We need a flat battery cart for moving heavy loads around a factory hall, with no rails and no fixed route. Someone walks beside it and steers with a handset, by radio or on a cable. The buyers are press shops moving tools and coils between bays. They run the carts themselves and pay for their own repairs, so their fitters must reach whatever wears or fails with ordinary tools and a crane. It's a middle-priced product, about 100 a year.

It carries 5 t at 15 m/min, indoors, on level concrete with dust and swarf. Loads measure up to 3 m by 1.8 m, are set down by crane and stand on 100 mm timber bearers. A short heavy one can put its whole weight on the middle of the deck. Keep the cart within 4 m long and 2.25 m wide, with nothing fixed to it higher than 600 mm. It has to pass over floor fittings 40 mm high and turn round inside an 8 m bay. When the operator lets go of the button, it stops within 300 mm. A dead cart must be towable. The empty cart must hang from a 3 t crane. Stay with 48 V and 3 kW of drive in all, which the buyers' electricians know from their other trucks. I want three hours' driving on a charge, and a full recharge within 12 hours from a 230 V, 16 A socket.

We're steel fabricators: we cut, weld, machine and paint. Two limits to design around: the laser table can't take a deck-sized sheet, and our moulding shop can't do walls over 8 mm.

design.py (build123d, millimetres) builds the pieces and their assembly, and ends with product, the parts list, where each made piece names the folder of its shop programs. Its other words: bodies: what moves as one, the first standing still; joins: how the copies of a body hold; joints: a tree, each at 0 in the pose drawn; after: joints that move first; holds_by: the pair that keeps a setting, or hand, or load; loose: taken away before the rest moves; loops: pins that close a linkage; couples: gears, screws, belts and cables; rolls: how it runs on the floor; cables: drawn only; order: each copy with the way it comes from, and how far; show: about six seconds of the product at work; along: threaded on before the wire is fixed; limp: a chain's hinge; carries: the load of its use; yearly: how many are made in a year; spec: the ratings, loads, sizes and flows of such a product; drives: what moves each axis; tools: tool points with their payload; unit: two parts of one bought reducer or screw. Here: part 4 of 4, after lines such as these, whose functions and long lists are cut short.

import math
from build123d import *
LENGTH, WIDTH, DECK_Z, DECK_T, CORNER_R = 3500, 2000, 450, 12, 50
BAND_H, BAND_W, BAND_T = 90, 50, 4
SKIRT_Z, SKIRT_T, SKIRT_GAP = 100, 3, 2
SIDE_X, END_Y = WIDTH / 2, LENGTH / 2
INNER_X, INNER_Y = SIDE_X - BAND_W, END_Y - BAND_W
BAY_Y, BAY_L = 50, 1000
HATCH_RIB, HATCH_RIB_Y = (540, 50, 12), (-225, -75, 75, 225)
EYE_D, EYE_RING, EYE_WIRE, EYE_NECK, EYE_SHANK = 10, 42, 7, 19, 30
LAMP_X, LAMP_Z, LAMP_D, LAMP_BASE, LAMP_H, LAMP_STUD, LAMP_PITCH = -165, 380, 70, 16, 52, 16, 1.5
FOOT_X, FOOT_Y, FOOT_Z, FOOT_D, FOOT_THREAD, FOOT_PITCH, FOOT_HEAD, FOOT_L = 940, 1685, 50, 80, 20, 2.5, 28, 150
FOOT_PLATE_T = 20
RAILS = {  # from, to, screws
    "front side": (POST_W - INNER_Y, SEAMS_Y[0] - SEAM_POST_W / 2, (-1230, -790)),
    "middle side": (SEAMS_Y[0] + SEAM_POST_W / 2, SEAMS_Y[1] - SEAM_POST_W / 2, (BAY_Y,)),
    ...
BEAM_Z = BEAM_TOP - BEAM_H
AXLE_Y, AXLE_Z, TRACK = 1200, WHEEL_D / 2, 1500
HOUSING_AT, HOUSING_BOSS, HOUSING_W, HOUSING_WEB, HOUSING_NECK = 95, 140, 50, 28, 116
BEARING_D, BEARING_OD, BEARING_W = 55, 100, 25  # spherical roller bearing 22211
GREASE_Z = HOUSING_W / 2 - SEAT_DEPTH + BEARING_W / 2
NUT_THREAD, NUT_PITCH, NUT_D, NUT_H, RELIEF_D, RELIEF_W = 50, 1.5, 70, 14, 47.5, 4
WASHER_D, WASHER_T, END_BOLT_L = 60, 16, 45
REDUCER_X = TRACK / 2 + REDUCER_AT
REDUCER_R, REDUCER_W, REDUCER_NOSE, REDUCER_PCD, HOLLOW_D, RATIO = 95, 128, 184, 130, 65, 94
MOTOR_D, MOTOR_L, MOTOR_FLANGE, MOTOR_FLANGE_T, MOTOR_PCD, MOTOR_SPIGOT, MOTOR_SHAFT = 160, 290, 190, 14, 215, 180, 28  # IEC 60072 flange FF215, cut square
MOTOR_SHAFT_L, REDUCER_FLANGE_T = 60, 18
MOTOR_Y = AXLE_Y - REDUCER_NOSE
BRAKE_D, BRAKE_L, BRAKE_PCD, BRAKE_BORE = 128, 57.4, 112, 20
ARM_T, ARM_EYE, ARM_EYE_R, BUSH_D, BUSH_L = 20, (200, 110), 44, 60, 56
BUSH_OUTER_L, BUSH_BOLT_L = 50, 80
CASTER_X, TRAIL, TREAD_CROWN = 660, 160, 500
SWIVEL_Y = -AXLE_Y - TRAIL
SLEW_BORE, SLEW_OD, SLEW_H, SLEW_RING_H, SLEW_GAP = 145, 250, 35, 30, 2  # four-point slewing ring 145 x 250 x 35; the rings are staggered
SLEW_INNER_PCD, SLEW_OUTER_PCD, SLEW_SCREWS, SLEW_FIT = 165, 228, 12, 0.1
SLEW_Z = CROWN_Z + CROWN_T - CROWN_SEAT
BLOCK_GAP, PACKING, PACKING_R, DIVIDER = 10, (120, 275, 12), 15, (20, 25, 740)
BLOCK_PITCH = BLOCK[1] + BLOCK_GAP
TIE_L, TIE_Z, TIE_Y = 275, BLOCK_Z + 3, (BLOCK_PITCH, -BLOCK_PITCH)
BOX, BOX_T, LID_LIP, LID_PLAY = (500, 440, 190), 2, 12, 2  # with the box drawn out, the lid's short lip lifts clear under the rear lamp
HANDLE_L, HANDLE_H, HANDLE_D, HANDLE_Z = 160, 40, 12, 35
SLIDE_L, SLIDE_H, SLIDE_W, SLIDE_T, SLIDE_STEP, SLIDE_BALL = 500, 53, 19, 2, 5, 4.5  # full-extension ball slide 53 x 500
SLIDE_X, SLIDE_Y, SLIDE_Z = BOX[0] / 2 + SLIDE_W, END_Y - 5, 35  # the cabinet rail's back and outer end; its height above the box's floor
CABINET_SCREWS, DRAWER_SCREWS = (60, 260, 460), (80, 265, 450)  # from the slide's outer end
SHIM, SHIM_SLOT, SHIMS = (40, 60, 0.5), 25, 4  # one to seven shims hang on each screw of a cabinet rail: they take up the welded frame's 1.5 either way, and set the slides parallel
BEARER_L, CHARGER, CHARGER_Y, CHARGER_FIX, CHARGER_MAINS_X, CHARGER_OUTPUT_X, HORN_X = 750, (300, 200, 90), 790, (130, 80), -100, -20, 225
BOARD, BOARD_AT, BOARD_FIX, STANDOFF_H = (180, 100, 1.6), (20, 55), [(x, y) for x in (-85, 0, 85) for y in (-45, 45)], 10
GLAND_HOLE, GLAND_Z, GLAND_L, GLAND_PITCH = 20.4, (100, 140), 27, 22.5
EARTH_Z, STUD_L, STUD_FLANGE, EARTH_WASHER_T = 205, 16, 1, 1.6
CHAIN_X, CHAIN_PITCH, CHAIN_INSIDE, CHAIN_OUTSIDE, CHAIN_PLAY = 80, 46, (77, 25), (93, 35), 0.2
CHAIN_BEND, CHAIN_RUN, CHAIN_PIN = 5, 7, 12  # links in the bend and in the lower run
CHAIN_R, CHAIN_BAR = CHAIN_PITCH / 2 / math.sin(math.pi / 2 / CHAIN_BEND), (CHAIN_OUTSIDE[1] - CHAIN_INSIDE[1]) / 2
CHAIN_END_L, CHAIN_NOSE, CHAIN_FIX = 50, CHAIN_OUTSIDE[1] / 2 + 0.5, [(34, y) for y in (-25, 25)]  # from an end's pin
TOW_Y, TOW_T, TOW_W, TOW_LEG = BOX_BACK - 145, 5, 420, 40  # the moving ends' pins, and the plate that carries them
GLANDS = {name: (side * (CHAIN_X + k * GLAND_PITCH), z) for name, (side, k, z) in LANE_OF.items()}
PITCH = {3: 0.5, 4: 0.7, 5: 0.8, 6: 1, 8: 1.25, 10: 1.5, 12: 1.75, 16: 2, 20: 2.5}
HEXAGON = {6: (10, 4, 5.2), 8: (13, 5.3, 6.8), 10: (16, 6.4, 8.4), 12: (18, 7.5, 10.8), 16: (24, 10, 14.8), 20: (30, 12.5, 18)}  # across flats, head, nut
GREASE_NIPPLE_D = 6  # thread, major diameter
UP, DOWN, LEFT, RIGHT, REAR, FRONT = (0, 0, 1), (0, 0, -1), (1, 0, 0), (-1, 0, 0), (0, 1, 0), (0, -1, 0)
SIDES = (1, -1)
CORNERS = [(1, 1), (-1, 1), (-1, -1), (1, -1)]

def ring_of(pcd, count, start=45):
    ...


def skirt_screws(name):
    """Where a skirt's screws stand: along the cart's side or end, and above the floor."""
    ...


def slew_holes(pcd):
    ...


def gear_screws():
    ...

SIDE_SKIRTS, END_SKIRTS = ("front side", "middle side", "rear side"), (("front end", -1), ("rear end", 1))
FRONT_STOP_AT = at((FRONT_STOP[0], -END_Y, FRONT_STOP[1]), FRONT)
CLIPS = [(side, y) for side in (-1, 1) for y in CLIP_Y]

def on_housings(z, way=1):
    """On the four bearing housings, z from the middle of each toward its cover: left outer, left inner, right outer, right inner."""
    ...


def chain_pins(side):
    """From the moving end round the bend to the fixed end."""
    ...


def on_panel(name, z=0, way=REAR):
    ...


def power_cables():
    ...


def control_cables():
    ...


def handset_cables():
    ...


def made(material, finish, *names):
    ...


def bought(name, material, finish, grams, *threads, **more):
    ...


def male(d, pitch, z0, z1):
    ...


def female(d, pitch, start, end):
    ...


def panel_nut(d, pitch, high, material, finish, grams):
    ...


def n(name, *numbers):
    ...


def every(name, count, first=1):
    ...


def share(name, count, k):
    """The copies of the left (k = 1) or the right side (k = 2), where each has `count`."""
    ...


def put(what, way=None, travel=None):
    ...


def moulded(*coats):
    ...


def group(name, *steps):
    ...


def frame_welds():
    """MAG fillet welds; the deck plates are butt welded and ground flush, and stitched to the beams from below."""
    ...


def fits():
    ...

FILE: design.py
def frame_steps():
    steps = [group(f"main beam {k}", put(f"Bottom flange-{k}"), put(f"Web-{k}", UP, 200), put(f"Top flange-{k}", UP, 50)) for k in (1, 2)]
    steps += [put("@main beam 1"), put(every("Cross beam", 6), UP, 150), put("@main beam 2", DOWN, 250), put(every("Bay bearer", 2), UP, 150), put(every("Outrigger", 2), UP, 150),
              put(share("Gusset", 7, 1), LEFT, 700), put(share("Gusset", 7, 2), RIGHT, 700), put(every("Gear bearer", 2), DOWN, 100), put("Gland plate-1", REAR, 700),
              put(every("Slide bearer", 2), DOWN, 100), put("Earth stud-1", RIGHT, 40)]
    for k in (1, 2):
        steps += [group(f"drive pad {k}", put(f"Drive pad-{k}"), put(f"Torque lug-{k}", DOWN, 100), put(share("Drive rib", 3, k), UP, 120)), put(f"@drive pad {k}", DOWN, 350),
                  group(f"caster pad {k}", put(f"Caster pad-{k}"), put(share("Caster rib", 2, k), UP, 120)), put(f"@caster pad {k}", UP, 120)]
    for k, (band, way) in enumerate((("Side band-1", REAR), ("Side band-2", REAR), ("End band-1", RIGHT), ("End band-2", LEFT)), 1):
        steps.append(group(f"band {k}", put(band), put(f"Band cap-{2 * k - 1}", way, 20), put(f"Band cap-{2 * k}", [-v for v in way], 20)))
    steps += [put("@band 1", LEFT, 100), put("@band 2", RIGHT, 100), put(every("Lifting lug", 4), DOWN, 300), put(n("Hatch ledge", 1, 2), UP, 50),
              put(n("Hatch ledge", 3, 4), UP, 50), put("Middle deck-1", UP, 50), put(["Front deck-1", "Rear deck-1"], UP, 50), put("@band 3", REAR, 100), put("@band 4", FRONT, 100), put("Towing eye-1", FRONT, 80),
              put(every("Corner post", 4), DOWN, 400), put(every("Corner cap", 4), UP, 50), put(every("End rim", 2), UP, 60), put(every("Side rim", 2), UP, 60),
              put(every("Edge post", 10) + every("Seam post", 5) + every("Pocket tab", 8), DOWN, 300), put(every("Foot plate", 4), DOWN, 50),
              put([f"{name.capitalize()} rail-{k}" for name in RAILS for k in (1, 2)], DOWN, 80)]
    return steps


def drive_steps(k):
    out, inward = (LEFT, RIGHT) if k == 1 else (RIGHT, LEFT)
    keyed, outer, inner = REAR if k == 1 else FRONT, 2 * k - 1, 2 * k
    bearing = lambda j: [f"Roller bearing outer ring-{j}", f"Roller bearing inner ring-{j}"]
    housing = lambda j, wheel_side, greased: group(f"housing {j}", put(f"Bearing housing-{j}"), put(f"Housing seal-{j}", wheel_side, 40), put(share("Housing dowel", 2, j), UP, 40), put(f"Grease nipple-{j}", greased, 120))
    return [
        group(f"drive wheel {k}", put(f"Drive wheel core-{k}"), *moulded(f"Tread base-{k}", f"Drive tread-{k}")),
        housing(outer, inward, keyed), housing(inner, out, FRONT if k == 1 else REAR),
        group(f"seal cover {k}", put(f"Seal cover-{k}"), put(f"Cover seal-{k}", inward, 30)),
        group(f"torque arm {k}", put(f"Torque arm-{k}"), put(f"Torque bush-{k}", out, 50)),
        group(f"gear motor {k}", put([f"Reducer case-{k}", f"Reducer output-{k}", f"Reducer input-{k}"]), put([f"Motor stator-{k}", f"Motor rotor-{k}"], FRONT, 80), put(share("Motor screw", 4, k), FRONT, 330),
              put([f"Brake body-{k}", f"Brake rotor-{k}"], FRONT, 60), put(share("Brake screw", 3, k), FRONT, 90), put(f"@torque arm {k}", inward, 60), put(share("Arm bolt", 4, k), inward, 50)),
        group(f"drive {k}", put(f"Drive shaft-{k}"), put(f"Wheel key-{k}", keyed, 40), put(f"@drive wheel {k}", out, 220), put(f"Wheel spacer-{k}", out, 90), put(f"@housing {outer}", out, 90),
              put(bearing(outer), out, 70), put(f"Lock nut-{k}", out, 40), put(f"End cover-{k}", out, 40), put(share("Cover screw", 4, outer), out, 50),
              put(f"@housing {inner}", inward, 250), put(bearing(inner), inward, 220), put(f"Circlip-{k}", inward, 190), put(f"@seal cover {k}", inward, 190), put(share("Cover screw", 4, inner), inward, 200),
              put(f"Reducer key-{k}", keyed, 170), put(f"@gear motor {k}", inward, 170), put(f"End washer-{k}", inward, 40), put(f"End bolt-{k}", inward, 60)),
        put(f"@drive {k}", DOWN, 350), put(share("Washer M16", 8, k), DOWN, 280), put(share("Housing bolt", 8, k), DOWN, 330),
        put(f"Washer M16-{18 + k}", REAR, 100), put(f"Washer M16-{16 + k}", out, 560), put(f"Bush bolt-{k}", out, 600)]


def caster_steps(k):
    bearing = lambda j: [f"Ball bearing outer ring-{j}", f"Ball bearing inner ring-{j}"]
    return [
        group(f"caster wheel {k}", put(f"Caster wheel core-{k}"), *moulded(f"Tread base-{k + 2}", f"Caster tread-{k}"), put(bearing(2 * k), RIGHT, 50), put(f"Bearing spacer-{k}", LEFT, 120), put(bearing(2 * k - 1), LEFT, 50)),
        group(f"slewing ring {k}", put([f"Slewing outer ring-{k}", f"Slewing inner ring-{k}", *share("Slewing seal", 2, k)]), put(f"Grease nipple-{k + 4}", REAR, 30)),
        group(f"caster {k}", put(f"Fork crown-{k}"), put([f"Fork leg-{k}", f"Guide leg-{k}"], DOWN, 50), put(f"@slewing ring {k}", UP, 50), put(share("Ring screw", SLEW_SCREWS, 2 * k - 1), UP, 60),
              put(f"Swivel housing-{k}", UP, 50), put(share("Ring screw", SLEW_SCREWS, 2 * k), UP, 60), put(f"Caster shim-{k}", UP, 40),
              put(f"@caster wheel {k}", DOWN, 220), put(f"Axle spacer-{k}", DOWN, 200), put(f"Caster axle-{k}", LEFT, 280), put(f"End washer-{k + 2}", RIGHT, 100), put(f"End bolt-{k + 2}", RIGHT, 130)),
        put(f"@caster {k}", DOWN, 450), put(share("Washer M20", 4, k), DOWN, 360), put(share("Caster bolt", 4, k), DOWN, 400)]


def inside(names, way, travel=25):
    """Into the open control box from above, then against `way` onto its place."""
    return {"put": names, "path": [[v * travel for v in way], [0, 0, 220]]}


def electric_steps():
    units = [*every("Motor controller", 2), "Fuse-1", "Contactor-1", "Bus bar-1", "Fuse block-1", "Converter-1", "Receiver-1"]
    low_glands = [k for k, (_, z) in enumerate(GLANDS.values(), 1) if z == GLAND_Z[0]]
    high_glands = [k for k in range(1, len(GLANDS) + 1) if k not in low_glands]
    fixed, standoffs = (len(GLANDS), len(GLANDS) + 1), len(BOARD_FIX)
    clips = lambda name, side: n(name, *[k for k, (s, _) in enumerate(CLIPS, 1) if s == side])
    return [
        put("Earth washer-1", RIGHT, 40), put("Earth lug-1", RIGHT, 40), put("Earth nut-1", RIGHT, 40), put(every("Cable gland", *fixed), FRONT, 50), put(every("Gland nut", *fixed), REAR, 40),
        put(every("Grommet", 2), RIGHT, 60), put(every("Grommet", 3, 3), LEFT, 60), *[{"put": clips(name, s), "path": [[-s * 100, 0, 0], [0, -25, 0], [0, 0, -250]]} for s in SIDES for name in ("Cable clip", "Clip screw")],
        {"put": ["Charger-1"], "path": [[0, 0, 5], [0, -250, 0], [0, 0, -200]]}, {"put": ["Horn-1"], "path": [[0, 0, 5], [0, -200, 0], [0, 0, -200]]}, put(every("Bearer screw", 5), DOWN, 150),
        *[step for k, way in ((1, RIGHT), (2, LEFT)) for step in (put([f"Slide cabinet rail-{k}", f"Slide middle rail-{k}"], way, 60), put(share("Slide screw", 3, k), way, 60))],
        *[put(share("Slide shim", 2 * len(CABINET_SCREWS), k + 1), UP, 70) for k in range(SHIMS)],
        group("gear plate", put("Heat spreader-1"), put(units, UP, 80), put(every("Gear screw", len(gear_screws())), UP, 90), put(every("Standoff", standoffs), UP, 80), put("Logic board-1", UP, 80), put(every("Board screw", standoffs), UP, 80)),
        group("control box", put("Control box-1"), put(every("Lid tab", 4), UP, 30), put("Tow plate-1", FRONT, 30), inside(share("Drawer nut", 3, 1), RIGHT), inside(share("Drawer nut", 3, 2), LEFT),
              put("Box handle-1", REAR, 60), inside(every("Handle screw", 2), FRONT), put("@gear plate", UP, 220), put(every("Spreader screw", 4), DOWN, 30),
              put(n("Cable gland", *low_glands), FRONT, 40), inside(n("Gland nut", *low_glands), REAR), put(n("Cable gland", *high_glands), FRONT, 60), inside(n("Gland nut", *high_glands), REAR),
              put(["Stop button body-1", "Stop button head-1"], REAR, 40), put(["Key switch-1", "Battery gauge-1"], REAR, 100),
              inside(n("Panel nut M22", 1, 2) + ["Gauge nut-1"], FRONT, 55), inside(["Stop button contacts-1"], FRONT), inside(["Isolator-1", "Pendant socket-1"], FRONT),
              put(["Panel nut M22-3", "Socket nut-1"], REAR, 60), put(["Isolator key-1", "Bridging plug-1"], REAR, 60), put("Aerial-1", REAR, 60), inside(["Panel nut M16-1"], FRONT), put("Box lid-1", UP, 50),
              put(every("Lid screw", 4), UP, 30), *[step for k, way in ((1, LEFT), (2, RIGHT)) for step in (put(f"Slide drawer rail-{k}", way, 30), put(share("Drawer screw", 3, k), way, 30))],
              put(every("Chain moving end", 2), UP, 120), put(every("Tow screw", 4), DOWN, 30),
              *[{"put": pair, "in_place": "opened"} for pair in [*[n("Chain link", j, LINKS + j) for j in range(1, LINKS + 1)], every("Chain fixed end", 2)]]),
        put("@control box", REAR, END_Y - TOW_Y + CHAIN_R + 60),
        group("cable tray", put("Cable tray-1"), put("Tray angle-3", LEFT, 70), put("Tray angle-4", RIGHT, 70)), put("@cable tray", DOWN, 160), put(share("Tray bolt", 8, 2), DOWN, 170), put(every("Chain screw", 4), DOWN, 30),
        group("tray", put("Battery tray-1"), put("Tray divider-1", UP, 70), put("Tray angle-1", LEFT, 70), put("Tray angle-2", RIGHT, 70)), put("@tray", DOWN, 160), put(share("Tray bolt", 8, 1), DOWN, 170),
        {"put": n("Battery", 1, 5), "path": [[0, BLOCK_PITCH, 0], [0, 0, 420]]}, {"put": n("Battery", 4, 8), "path": [[0, -BLOCK_PITCH, 0], [0, 0, 420]]}, put(n("Battery", 2, 6), UP, 420), put(n("Battery", 3, 7), UP, 420),
        put(every("Packing strip", 10), UP, 380), put(every("Tie rod", 2), UP, 440), group("clamp", put("Battery clamp-1"), put(every("Clamp pad", 2), DOWN, 20)), put("@clamp", UP, 170), put(every("Tie nut", 2), UP, 160),
        {"put": ["Post fuse-1"], "path": [[0, 0, 25], [0, -40, 0], [0, 0, 130]]}]


def skin_steps():
    per_side, per_end = sum(len(skirt_screws(name)) for name in SIDE_SKIRTS), 2 * len(skirt_screws("front end"))
    steps = [step for k in (1, 2, 3, 4) for step in (group(f"foot {k}", put(f"Foot-{k}"), put(f"Foot nut-{k}", UP, 130)), put(f"@foot {k}", DOWN, 120))]
    for k, way in ((1, LEFT), (2, RIGHT)):
        steps += [put([f"{name.capitalize()} skirt-{k}" for name in SIDE_SKIRTS], way, 30), put(share("Skirt screw", per_side, k), way, 30)]
    steps += [group("front stop skirt", put("Front stop skirt-1"), put(["Stop button body-2", "Stop button head-2"], FRONT, 60), put("Panel nut M22-4", REAR, 60), put("Stop button contacts-2", REAR, 60)),
              put("@front stop skirt", FRONT, 60), put("Front end skirt-1", FRONT, 30), put(every("Skirt screw", per_end, 2 * per_side + 1), FRONT, 30),
              group("inlet skirt", put("Inlet skirt-1"), put(["Charging inlet-1", "Inlet cap-1"], REAR, 60), put("Inlet nut-1", FRONT, 60)), put("@inlet skirt", REAR, 60),
              put("Rear end skirt-1", REAR, 60), put(every("Skirt screw", per_end, 2 * per_side + per_end + 1), REAR, 60)]
    steps += [put([f"Lamp base-{k}", f"Lamp lens-{k}"], way, 120) for k, way in ((1, REAR), (2, FRONT))]
    return steps + [group("hatch", put("Hatch-1"), put(every("Hatch rib", len(HATCH_RIB_Y)), DOWN, 60), put("Hatch eye-1", UP, 30), put("Eye nut-1", DOWN, 60)), put("@hatch", UP, 120),
                    put(["Remote-1", "Remote keypad-1", "Remote stop button-1"], UP, 80), put(["Pendant-1", "Pendant sleeve-1"], UP, 80), put(["Remote key-1", "Pendant plug-1"], UP, 80)]


YELLOW, DARK = "#f0b000 paint", "dark grey paint"
ROLLER, BALL = "spherical roller bearing 22211, 55 x 100 x 25", "ball bearing 6309-2RS C3, 45 x 100 x 25"
SLEWING, SLIDE = "four-point ball slewing ring 145 x 250 x 35, sealed, 12 kN m static", "full-extension ball bearing slide 53 x 500, 100 kg a pair, with end stops, lock-in and lock-out"
REDUCER, MOTOR = f"helical-bevel reducer {RATIO}:1, 820 N m, 1600 for a minute, hollow shaft 45, oil filled", "DC traction motor 48 V 1.5 kW 40 A, 1500 rpm, flange FF215, with rear shaft and thermal switch"
BRAKE, STOP = "spring-applied brake 16 N m, 24 V 30 W, bore 20, flange, latching hand release with long lever and monitoring switch 24 V 1 A", "emergency stop button 22 mm, 40 mm head, twist release, 2 NC"
LAMP, RADIO, WIRED = "LED warning lamp 24 V 3 W, red, 70 mm, plug socket in its stud M16", "radio remote handset 433 MHz, 8 buttons, with its own cells", "wired pendant 24 V, 4 buttons with a common enabling contact, latching stop with 2 NC"
ISOLATOR, RING = "battery isolator 200 A with removable key", ("bearing steel 100Cr6", "ground steel")
INLET = "panel inlet 230 V 16 A, 3 pins with earth, 40 mm, IP44, with cap, closed shroud and cord grip"
CHAIN, LINKS = "cable drag chain 25 x 77, R75, pitch 46, 12 links, end brackets with strain relief comb and M5 inserts", CHAIN_BEND + CHAIN_RUN
HANDS = list(enumerate(zip(SIDES, ("left", "right")), 1))

product = {
    "name": "Trackless battery transfer cart, 5 t",
    "yearly": 100,
    "pieces": {
        **made("structural steel S355", YELLOW, "Bottom flange", "Web", "Top flange", "Cross beam", "Bay bearer", "Outrigger", "Gusset", "Drive pad", "Drive rib", "Torque lug", "Caster pad", "Caster rib", "Lifting lug", "Towing eye", "Side rim", "End rim", "Hatch ledge", "Hatch rib"),
        **made("mild steel S235", YELLOW, "Side band", "End band", "Band cap", "Corner post", "Corner cap", "Front deck", "Middle deck", "Rear deck", "Hatch", "Gland plate",
               "Edge post", "Seam post", "Pocket tab", "Gear bearer", "Slide bearer", "Inlet skirt", "Front stop skirt", *[f"{name.capitalize()} {kind}" for name in RAILS for kind in ("rail", "skirt")]),
        "Foot plate": {**made("mild steel S235", YELLOW, "Foot plate")["Foot plate"], "threads": [female(FOOT_THREAD, FOOT_PITCH, *[(FOOT_X - INNER_X, FOOT_Y - INNER_Y, z) for z in (0, FOOT_PLATE_T)])]},
        **made("structural steel S355", DARK, "Torque arm", "Swivel housing", "Fork crown", "Fork leg", "Guide leg"),
        **made("galvanised steel DX51D", "zinc steel", "Caster shim", "Slide shim"),
        **made("mild steel S235", DARK, "Battery tray", "Cable tray", "Tray angle", "Battery clamp"),
        **made("rubber EPDM", "black rubber", "Clamp pad"),
        **made("foam", "dark grey plastic", "Packing strip"),
        "Tray divider": {**made("mild steel S235", DARK, "Tray divider")["Tray divider"], "threads": [female(10, PITCH[10], *[(0, u * DIVIDER[1] / 2, y) for u in SIDES]) for y in TIE_Y]},
        **made("cast steel", DARK, "Drive wheel core", "Caster wheel core", "Bearing housing"),
        **made("TPU", "#8c3a1e plastic", "Tread base", "Drive tread", "Caster tread"),  # polyurethane of 95 Shore A: 19 kN sinks the crowned tread 1.8 mm, an eighth of its two coats
        **made("alloy steel 42CrMo4", "blackened steel", "Drive shaft", "Caster axle"),
        **made("steel C45", "blackened steel", "Wheel spacer", "End cover", "Seal cover", "End washer", "Bearing spacer", "Axle spacer"),
        **made("steel DC01", "light grey paint", "Control box", "Box lid"),
        **made("mild steel S235", "light grey paint", "Lid tab", "Tow plate"),
        **made("aluminium 5052-H32", "aluminium", "Heat spreader"),
        **made("FR4", "green plastic", "Logic board"),
        "Skirt screw": {"bought": "ISO7380 M6x12", "finish": "zinc steel"},
        **{name: {"bought": size} for name, size in {
            "Clip screw": "ISO7380 M6x12", "Handle screw": "ISO7380 M6x12", "Lid screw": "ISO7380 M5x10", "Slide screw": "ISO7380 M5x16", "Drawer screw": "ISO7380 M5x10", "Tow screw": "ISO7380 M5x10", "Chain screw": "ISO7380 M5x8",
            "Spreader screw": "ISO7380 M4x8", "Ring screw": "ISO4762 M10x45", "Cover screw": "ISO4762 M8x25", "Motor screw": "ISO4762 M12x30",
            "Brake screw": "ISO4762 M6x70", "Bearer screw": "ISO4762 M6x16", "Gear screw": "ISO4762 M4x10", "Board screw": "ISO4762 M3x6", "Housing bolt": "ISO4017 M16x50", "End bolt": f"ISO4017 M16x{END_BOLT_L}",
            "Bush bolt": f"ISO4017 M16x{BUSH_BOLT_L}", "Arm bolt": "ISO4017 M12x35", "Tray bolt": "ISO4017 M12x25", "Caster bolt": "ISO4017 M20x45", "Foot nut": "ISO4032 M20", "Tie nut": "ISO7040 M10", "Eye nut": "ISO7040 M10", "Earth nut": "ISO7040 M6",
            "Earth washer": "ISO7089 M6", "Washer M16": "ISO7089 M16", "Washer M20": "ISO7089 M20", "Housing dowel": "ISO2338 10x30", "Tie rod": f"ROD M10x{TIE_L}", "Drawer nut": "CLINCH M5"}.items()},
        "Hatch eye": bought("eye screw M10, long neck, 230 kg", "forged steel C15E", "zinc steel", 60, male(EYE_D, PITCH[EYE_D], -EYE_SHANK, 0)),
        "Earth stud": bought(f"weld stud M6 x {STUD_L}, ISO 13918 PT, steel 4.8, copper plated", "mild steel S235", "copper plated steel", 3, male(6, PITCH[6], 2, STUD_L)),
        "Box handle": bought("steel bow handle 160, M6", "steel", "chrome", 190, *[female(6, PITCH[6], (s * HANDLE_L / 2, 0, 0), (s * HANDLE_L / 2, 0, 14)) for s in SIDES]),
        "Slide cabinet rail": bought(SLIDE, "steel", "zinc steel", 620), "Slide middle rail": bought(SLIDE, "steel", "zinc steel", 620), "Slide drawer rail": bought(SLIDE, "steel", "zinc steel", 410),
        **{name: bought(CHAIN, "PA6-GF30", "black plastic", 45, *[female(5, PITCH[5], (x, y, -CHAIN_OUTSIDE[1] / 2), (x, y, -CHAIN_INSIDE[1] / 2)) for x, y in CHAIN_FIX]) for name in ("Chain moving end", "Chain fixed end")},
        "Chain link": bought(CHAIN, "PA6-GF30", "black plastic", 36),
        "Foot": bought("steel levelling foot M20 x 120, base 80, 3000 kg", "steel", "blackened steel", 920, male(FOOT_THREAD, FOOT_PITCH, FOOT_HEAD, FOOT_L)),
        "Wheel key": bought("parallel key DIN6885 A 18 x 11 x 100", "steel C45", "bright steel", 149),
        "Reducer key": bought("parallel key DIN6885 A 14 x 9 x 100", "steel C45", "bright steel", 96),
        "Roller bearing outer ring": bought(ROLLER, *RING, 330), "Roller bearing inner ring": bought(ROLLER, *RING, 500),
        "Ball bearing outer ring": bought(BALL, *RING, 400), "Ball bearing inner ring": bought(BALL, *RING, 430),
        "Slewing outer ring": bought(SLEWING, "alloy steel 42CrMo4, races hardened", "ground steel", 3500, female(GREASE_NIPPLE_D, 1, (0, SLEW_OD / 2, SLEW_H / 2), (0, SLEW_OD / 2 - 9, SLEW_H / 2))),
        "Slewing inner ring": bought(SLEWING, "alloy steel 42CrMo4, races hardened", "ground steel", 3000, *[female(10, PITCH[10], (x, y, SLEW_H), (x, y, SLEW_H - SLEW_RING_H)) for x, y in slew_holes(SLEW_INNER_PCD)]),
        "Slewing seal": bought(SLEWING, "rubber NBR", "black rubber", 4),
        "Housing seal": bought("rotary shaft seal 70 x 90 x 10, type A, nbr", "rubber NBR", "black rubber", 50),
        "Cover seal": bought("rotary shaft seal 50 x 72 x 8, type A, nbr", "rubber NBR", "black rubber", 35),
        "Grease nipple": bought("grease nipple M6, DIN 71412 A, straight", "steel", "zinc steel", 3, male(6, 1, -5.5, 0)),
        "Circlip": bought("external circlip DIN471 55 x 2", "spring steel", "blackened steel", 11, flexible=True),
        "Lock nut": bought("self-locking bearing nut GUK M50x1.5", "steel", "zinc steel", 170, female(NUT_THREAD, NUT_PITCH, (0, 0, 0), (0, 0, NUT_H))),
        "Torque bush": bought(f"bonded rubber-metal bush 16 x {BUSH_D} x {BUSH_L}, 70 Shore A, 7 kN radial", "steel sleeves, bonded", "blackened steel", 430),
        "Reducer case": bought(REDUCER, "cast iron", "#35597f paint", 24000,
                               *[female(12, PITCH[12], (-REDUCER_NOSE, y, z), (REDUCER_FLANGE_T - REDUCER_NOSE, y, z)) for y, z in ring_of(MOTOR_PCD, 4)],
                               *[female(12, PITCH[12], (x, y, s * REDUCER_W / 2), (x, y, s * (REDUCER_W / 2 - 20))) for s in SIDES for x, y in ring_of(REDUCER_PCD, 4)]),
        "Reducer output": bought(REDUCER, "case-hardening steel 16MnCr5", "ground steel", 5000), "Reducer input": bought(REDUCER, "case-hardening steel 16MnCr5", "ground steel", 1000),
        "Motor stator": bought(MOTOR, "steel", "black paint", 20000, *[female(6, PITCH[6], (x, y, -MOTOR_L), (x, y, 16 - MOTOR_L)) for x, y in ring_of(BRAKE_PCD, 6, 90)]),
        "Motor rotor": bought(MOTOR, "steel and copper", "copper", 11000),
        "Brake body": bought(BRAKE, "mild steel S235", "zinc steel", 3300), "Brake rotor": bought(BRAKE, "steel hub, aluminium disc with linings", "black plastic", 255),
        "Battery": bought("sealed lead-acid traction battery 6 V 225 Ah, size GC2, with carrying handle and insulated terminals", "lead in a hard case", "#2f7d3b plastic", 34000),
        "Charger": bought("on-board battery charger 230 V to 48 V 25 A, earthed, mains fuse 10 A, with interlock contact that opens on mains", "aluminium", "aluminium", 6000,
                          *[female(6, PITCH[6], (a * CHARGER_FIX[0], b * CHARGER_FIX[1], 0), (a * CHARGER_FIX[0], b * CHARGER_FIX[1], 12)) for a, b in CORNERS]),
        "Horn": bought("disc horn 24 V 1 A", "steel", "black paint", 250, female(6, PITCH[6], (0, 0, 0), (0, 0, 12))),
        "Motor controller": bought("reversing DC motor controller 48 V 100 A, limit set to 80 A and to 40 A after a minute, throttle 0 to 5 V, enable input", "aluminium", "black paint", 1100),
        "Fuse": bought("ANL fuse 150 A 80 V in covered holder", "PBT-GF30 V0", "black plastic", 150),
        "Post fuse": bought("battery post clamp with fuse 200 A 58 V, covered", "PBT-GF30 V0", "red plastic", 110),
        "Fuse block": bought("fuse block 58 V, two ways, 32 A and 5 A", "PBT-GF30 V0", "black plastic", 70),
        "Earth lug": bought("insulated ring lug M6 for 2.5 mm2, tongue offset", "copper", "blue plastic", 1.15),
        "Contactor": bought("DC contactor 200 A, coil 24 V 8 W with suppressor, precharge resistor and auxiliary contact 6 A", "PBT-GF30 V0", "black plastic", 600),
        "Bus bar": bought("bus bar 250 A, four studs, on insulating base", "PBT-GF30 V0", "black plastic", 200),
        "Converter": bought("DC converter 48 V to 24 V 150 W, fused", "aluminium", "aluminium", 400),
        "Receiver": bought("radio remote receiver 433 MHz, 24 V, with two stop relays and an enabling relay common to the travel buttons", "ABS V0", "orange plastic", 300),
        "Standoff": bought("hexagon standoff M3 x 10, male-female", "brass", "brass", 2, male(3, PITCH[3], -6, 0), female(3, PITCH[3], (0, 0, STANDOFF_H), (0, 0, 3))),
        "Stop button body": bought(STOP, "PA6", "black plastic", 14, male(22, 1.5, -13, 0)), "Stop button head": bought(STOP, "PA6", "red plastic", 14), "Stop button contacts": bought(STOP, "PA6", "grey plastic", 28),
        "Key switch": bought("panel key switch 22 mm, four poles 10 A, three positions: off, radio, pendant", "zinc", "chrome", 70, male(22, 1.5, -12, 0)),
        "Isolator": bought(ISOLATOR, "PA6-GF30", "black plastic", 220, male(22, 1.5, -BOX_T, 14)), "Isolator key": bought(ISOLATOR, "PA6", "red plastic", 15),
        "Battery gauge": bought("battery gauge 48 V, 52 mm", "ABS", "black plastic", 70, male(52, 1.5, -12, 0)),
        "Charging inlet": bought(INLET, "PA6 V0", "blue plastic", 60, male(40, 1.5, -12, 0)), "Inlet cap": bought(INLET, "PA6 V0", "blue plastic", 15),
        "Pendant socket": bought("keyed pendant socket M16, 12 pins, 3 A", "zinc", "nickel", 12, male(16, 1, -BOX_T, 9.5)),
        "Bridging plug": bought("keyed bridging plug M16, 12 pins", "zinc", "nickel", 25, female(16, 1, (0, 0, 3), (0, 0, 9.5))),
        "Aerial": bought("stub aerial 433 MHz, stud M16", "ABS", "black plastic", 30, male(16, 1.5, -12, 0)),
        "Panel nut M22": panel_nut(22, 1.5, 6, "PA6", "grey plastic", 3), "Panel nut M16": panel_nut(16, 1.5, 5, "brass", "nickel", 8), "Socket nut": panel_nut(16, 1, 2, "brass", "nickel", 2),
        "Gauge nut": panel_nut(52, 1.5, 8, "PA6", "black plastic", 9), "Inlet nut": panel_nut(40, 1.5, 7, "PA6", "black plastic", 5), "Gland nut": panel_nut(20, 1.5, 5, "PA6", "black plastic", 2),
        "Cable gland": bought("nylon gland M20 with long thread, for one to three cables in 13 mm", "PA6", "black plastic", 9, male(20, 1.5, -10, 0)),
        "Grommet": bought("rubber grommet for a 25 mm hole, 25 x 19, 12 mm panel", "rubber", "black rubber", 5),
        "Cable clip": bought("nylon P-clip for 7 mm cable, M6", "PA6", "black plastic", 1),
        "Lamp lens": bought(LAMP, "PC", "#b01010 plastic", 40), "Lamp base": bought(LAMP, "ABS", "#3a1c14 plastic", 70, male(LAMP_STUD, LAMP_PITCH, -BAND_W - 12, 0)),
        "Remote": bought(RADIO, "PA6-GF30", "black plastic", 230), "Remote keypad": bought(RADIO, "PC", "light grey plastic", 15), "Remote stop button": bought(RADIO, "PA6", "red plastic", 8),
        "Remote key": bought("magnetic start key of the remote, on a cord", "ABS", "black plastic", 8),
        "Pendant": bought(WIRED, "ABS", "#e8400c plastic", 450), "Pendant sleeve": bought(WIRED, "PVC", "black plastic", 25),
        "Pendant plug": bought("keyed pendant plug M16, 12 pins, with boot", "zinc", "black plastic", 25, female(16, 1, (0, 0, 0), (0, 0, 8))),
    },
    # Balls, rollers and cages move with one ring of their bearing, and the reducer's middle stages are left out
    "bodies": {
        "frame": [],
        **{f"{hand} wheel": [*[f"{name}-{k}" for name in ("Drive shaft", "Drive wheel core", "Tread base", "Drive tread", "Wheel key", "Reducer key", "Wheel spacer", "Circlip", "Lock nut", "End washer", "End bolt", "Reducer output")],
                             *share("Roller bearing inner ring", 2, k)] for k, (_, hand) in HANDS},
        **{f"{hand} rotor": [f"Motor rotor-{k}", f"Reducer input-{k}", f"Brake rotor-{k}"] for k, (_, hand) in HANDS},
        **{f"{hand} fork": [*[f"{name}-{k}" for name in ("Fork crown", "Fork leg", "Guide leg", "Axle spacer", "Slewing outer ring", "Caster axle", "Bearing spacer")], f"End washer-{k + 2}", f"End bolt-{k + 2}", f"Grease nipple-{k + 4}",
                            *share("Slewing seal", 2, k), *share("Ring screw", SLEW_SCREWS, 2 * k - 1), *share("Ball bearing inner ring", 2, k)] for k, (_, hand) in HANDS},
        **{f"{hand} caster wheel": [f"Caster wheel core-{k}", f"Tread base-{k + 2}", f"Caster tread-{k}", *share("Ball bearing outer ring", 2, k)] for k, (_, hand) in HANDS},
        **{f"foot {k}": [f"Foot-{k}"] for k in (1, 2, 3, 4)},
        **{f"foot nut {k}": [f"Foot nut-{k}"] for k in (1, 2, 3, 4)},
        "hatch": ["Hatch-1", *every("Hatch rib", len(HATCH_RIB_Y)), "Hatch eye-1", "Eye nut-1"],
        **{f"{hand} slide": [f"Slide middle rail-{k}"] for k, (_, hand) in HANDS},
        "control box": [copy for name, count in {
            "Control box": 1, "Tow plate": 1, "Chain moving end": 2, "Tow screw": 4, "Box lid": 1, "Lid tab": 4, "Lid screw": 4, "Slide drawer rail": 2, "Drawer nut": 6, "Drawer screw": 6, "Box handle": 1, "Handle screw": 2, "Heat spreader": 1, "Spreader screw": 4,
            "Motor controller": 2, "Fuse": 1, "Contactor": 1, "Bus bar": 1, "Fuse block": 1, "Converter": 1, "Receiver": 1, "Gear screw": len(gear_screws()), "Standoff": len(BOARD_FIX), "Logic board": 1, "Board screw": len(BOARD_FIX),
            "Stop button body": 1, "Stop button contacts": 1, "Key switch": 1, "Isolator": 1, "Isolator key": 1, "Panel nut M22": 3, "Battery gauge": 1, "Gauge nut": 1, "Pendant socket": 1, "Socket nut": 1, "Bridging plug": 1,
            "Aerial": 1, "Panel nut M16": 1, "Cable gland": len(GLANDS), "Gland nut": len(GLANDS)}.items() for copy in every(name, count)],
        "stop button": ["Stop button head-1"],
        "front stop button": ["Stop button head-2"],
        **{f"{hand} link {j}": [copy] for k, (_, hand) in HANDS for j, copy in enumerate(share("Chain link", LINKS, k), 1)},
    },
    "joins": frame_welds() + fits(),

    "joints": [
        *[joint for _, (s, hand) in HANDS for joint in (
            {"name": f"{hand} wheel", "type": "hinge", "on": "frame", "moves": f"{hand} wheel", "at": [s * TRACK / 2, AXLE_Y, AXLE_Z], "axis": LEFT},
            {"name": f"{hand} rotor", "type": "hinge", "on": "frame", "moves": f"{hand} rotor", "at": [s * REDUCER_X, MOTOR_Y, AXLE_Z], "axis": REAR},
            {"name": f"{hand} swivel", "type": "hinge", "on": "frame", "moves": f"{hand} fork", "at": [s * CASTER_X, SWIVEL_Y, SLEW_Z + SLEW_H / 2], "axis": UP},
            {"name": f"{hand} caster wheel", "type": "hinge", "on": f"{hand} fork", "moves": f"{hand} caster wheel", "at": [s * CASTER_X, -AXLE_Y, AXLE_Z], "axis": LEFT})],
        # A foot's range ends on the floor; it has no stop, so it can jack the cart 30 further, and it unscrews when the cart is hoisted
        *[joint for k, (a, b) in enumerate(CORNERS, 1) for screw in [{"type": "screw", "at": [a * FOOT_X, b * FOOT_Y, SKIRT_Z], "axis": DOWN, "pitch": FOOT_PITCH}] for joint in (
            {"name": f"foot {k}", **screw, "on": "frame", "moves": f"foot {k}", "range": [0, 360 * FOOT_Z / FOOT_PITCH], "after": {f"foot nut {k}": 360}, "holds_by": [f"Foot nut-{k}", f"Foot plate-{k}"]},
            {"name": f"foot nut {k}", **screw, "on": f"foot {k}", "moves": f"foot nut {k}", "range": [0, 360 * (SKIRT_Z - HEXAGON[FOOT_THREAD][2] - FOOT_Z - FOOT_HEAD) / FOOT_PITCH]})],
        {"name": "hatch", "type": "slide", "on": "frame", "moves": "hatch", "at": [0, BAY_Y, DECK_Z], "axis": UP, "range": [0, 150], "loose": True},
        # The slides' end stops and locks lie inside them and are not drawn
        *[{"name": f"{hand} slide", "type": "slide", "on": "frame", "moves": f"{hand} slide", "at": [s * SLIDE_X, SLIDE_Y, BEAM_Z + SLIDE_Z], "axis": REAR, "range": [0, SLIDE_L / 2],
           "holds_by": [f"Slide middle rail-{k}", f"Slide cabinet rail-{k}"]} for k, (s, hand) in HANDS],
        {"name": "control box", "type": "slide", "on": "left slide", "moves": "control box", "at": [SLIDE_X, SLIDE_Y, BEAM_Z + SLIDE_Z], "axis": REAR, "range": [0, SLIDE_L / 2], "holds_by": ["Slide drawer rail-1", "Slide middle rail-1"]},
        {"name": "stop button", "type": "slide", "on": "control box", "moves": "stop button", "at": tuple(on_panel("stop").position), "axis": FRONT, "range": [0, 5], "holds_by": ["Stop button head-1", "Stop button body-1"]},
        {"name": "front stop button", "type": "slide", "on": "frame", "moves": "front stop button", "at": tuple(FRONT_STOP_AT.position), "axis": REAR, "range": [0, 5], "holds_by": ["Stop button head-2", "Stop button body-2"]},
        # A chain's link turns 36 degrees one way from straight; its stops lie between its side plates and are not drawn
        *[{"name": f"{hand} link {j}", "type": "hinge", "on": f"{hand} link {j + 1}" if j < LINKS else "frame", "moves": f"{hand} link {j}", "at": tuple(chain_pins(s)[j]), "axis": RIGHT,
           "range": [-bent, 180 / CHAIN_BEND - bent], "limp": True} for _, (s, hand) in HANDS for j in range(LINKS, 0, -1) for bent in [180 / CHAIN_BEND * ((j < CHAIN_BEND) + (j == CHAIN_BEND) / 2)]],
    ],
    "loops": [{"between": [f"{hand} link 1", "control box"], "at": tuple(chain_pins(s)[0]), "axis": LEFT} for _, (s, hand) in HANDS],
    "couples": [{"follows": f"{hand} rotor", "drive": f"{hand} wheel", "ratio": s * RATIO, "between": [f"Reducer input-{k}", f"Reducer output-{k}"], "unit": True} for k, (s, hand) in HANDS],
    # 9.55 N m x 94 x 0.8 at the wheel; twice that for a minute, at 80 A; 1500 rpm gives 15 m/min
    "drives": [{"joint": f"{hand} wheel", "by": [f"Motor stator-{k}", f"Motor rotor-{k}"], "rated": 718, "peak": 1400, "speed": 96, "brake": True} for k, (_, hand) in HANDS],
    "rolls": {"along": FRONT, "wheels": [pair for k, (_, hand) in HANDS for pair in ([f"{hand} wheel", f"Drive tread-{k}"], [f"{hand} caster wheel", f"Caster tread-{k}"])]},
    "tools": [{"on": "Middle deck-1", "at": [0, 0, DECK_Z], "payload_kg": 5000}],
    "carries": [{"on": ["Front deck-1", "Middle deck-1", "Rear deck-1", "Hatch-1"], "newtons": 49000}],
    # 48 V traction: eight blocks in series, 80 A rated and 160 A peak, on 25 mm2 through post fuse, main fuse, isolator and contactor; minus returns by the bus bar.
    #   Each controller takes 16 mm2 from contactor and bus bar, and feeds its motor by two cores of 16 mm2 through the web. It limits the current to 80 A (1400 N m), and to 40 A after a minute. There are no encoders.
    # 48 V control: from the contactor's input through the 5 A fuse to the key switch, whose first pole feeds gauge and converter.
    # 24 V, 6 A, from the converter to the logic board. It switches two brakes (1.25 A each), the contactor's coil, two lamps and the horn, each on its own plug. Signals leave it through a 0.5 A fuse.
    #   Unlike circuits have unlike plugs: lamps and horn JST XH, contactor JST NV, brakes Micro-Fit, thermal switches JST PH of two ways, the charger's interlock JST PH of three, the front stop button JST PH of four.
    #   One handset at a time: the key's second pole feeds either the receiver or the pendant's buttons, so the other has no supply; the board reads the position too.
    #   Stops, in series on two channels: both stop buttons, pendant's stop, receiver's stop relays. The front button's four cores join both channels on the board. The pendant's stop acts in both positions, and the bridging plug stands for it while it is unplugged.
    #     The key's third and fourth poles bridge the receiver's relays only while the receiver is switched off.
    #     Channel A carries plus on through both motors' thermal switches and both brakes' release switches to the board's stop relay, which feeds the contactor's coil and the enabling relay's contact.
    #       So the cart does not start while a hand release is latched. Each release switch joins its thermal switch in the motor's terminal box.
    #     Channel B is that coil's way to minus, so a short between the channels blows the signal fuse. The board reads the auxiliary contact, and does not start on a welded contactor.
    #   Hold to run: the handset's enabling contact, closed while a travel button is held, holds the board's enabling relay, which feeds the brakes and the controllers' enable inputs.
    #     It drops 0.4 to 0.7 s after the button is let go, once the controllers have ramped down, whatever the program does. Each brake's coil is clamped at 47 V, so it applies in 0.05 s.
    # 5 V, 50 mA, made on the board: it reads receiver, pendant and the charger's interlock, which must be closed for travel, and sends throttle and direction to each controller.
    # 230 V, 7 A: from the inlet along the right web to the charger on three cores, clear of the control box; the earth also goes to a stud welded on the frame. The charger feeds 25 A through the 32 A fuse.
    # Cables end on their terminals without their lugs and plugs
    "cables": power_cables() + control_cables() + handset_cables(),
    # A tread's base is moulded on its core's blasted and primed rim, and the second coat fuses to it
    "order": frame_steps() + drive_steps(1) + drive_steps(2) + caster_steps(1) + caster_steps(2) + electric_steps() + skin_steps(),
    "show": [
        {"light": True, "seconds": 0.5},
        {"move": {"roll": 700}, "seconds": 2.8},
        {"move": {"roll": 550, "left swivel": 180, "right swivel": -180}, "seconds": 1},
        {"move": {"roll": 0}, "seconds": 2.2},
    ],
    "spec": {"size": [WIDTH, None, None], "grams": 2600000, "volts": 48, "watts": 3000, "run_hours": 3,
             "loads": [{"on": "Hatch-1", "newtons": 49000, "way": DOWN}, *[{"joint": f"{hand} wheel", "newton_metres": 1400} for _, (_, hand) in HANDS]],
             "flows": [{"of": "grease", "bar": 1, "in": tuple((on_housings(GREASE_Z)[0] * Pos(HOUSING_BOSS / 2, 0)).position), "out": tuple((on_housings(GREASE_Z)[0] * Pos(BEARING_OD / 2 - 7, 0)).position), "bore": 2}]},
}
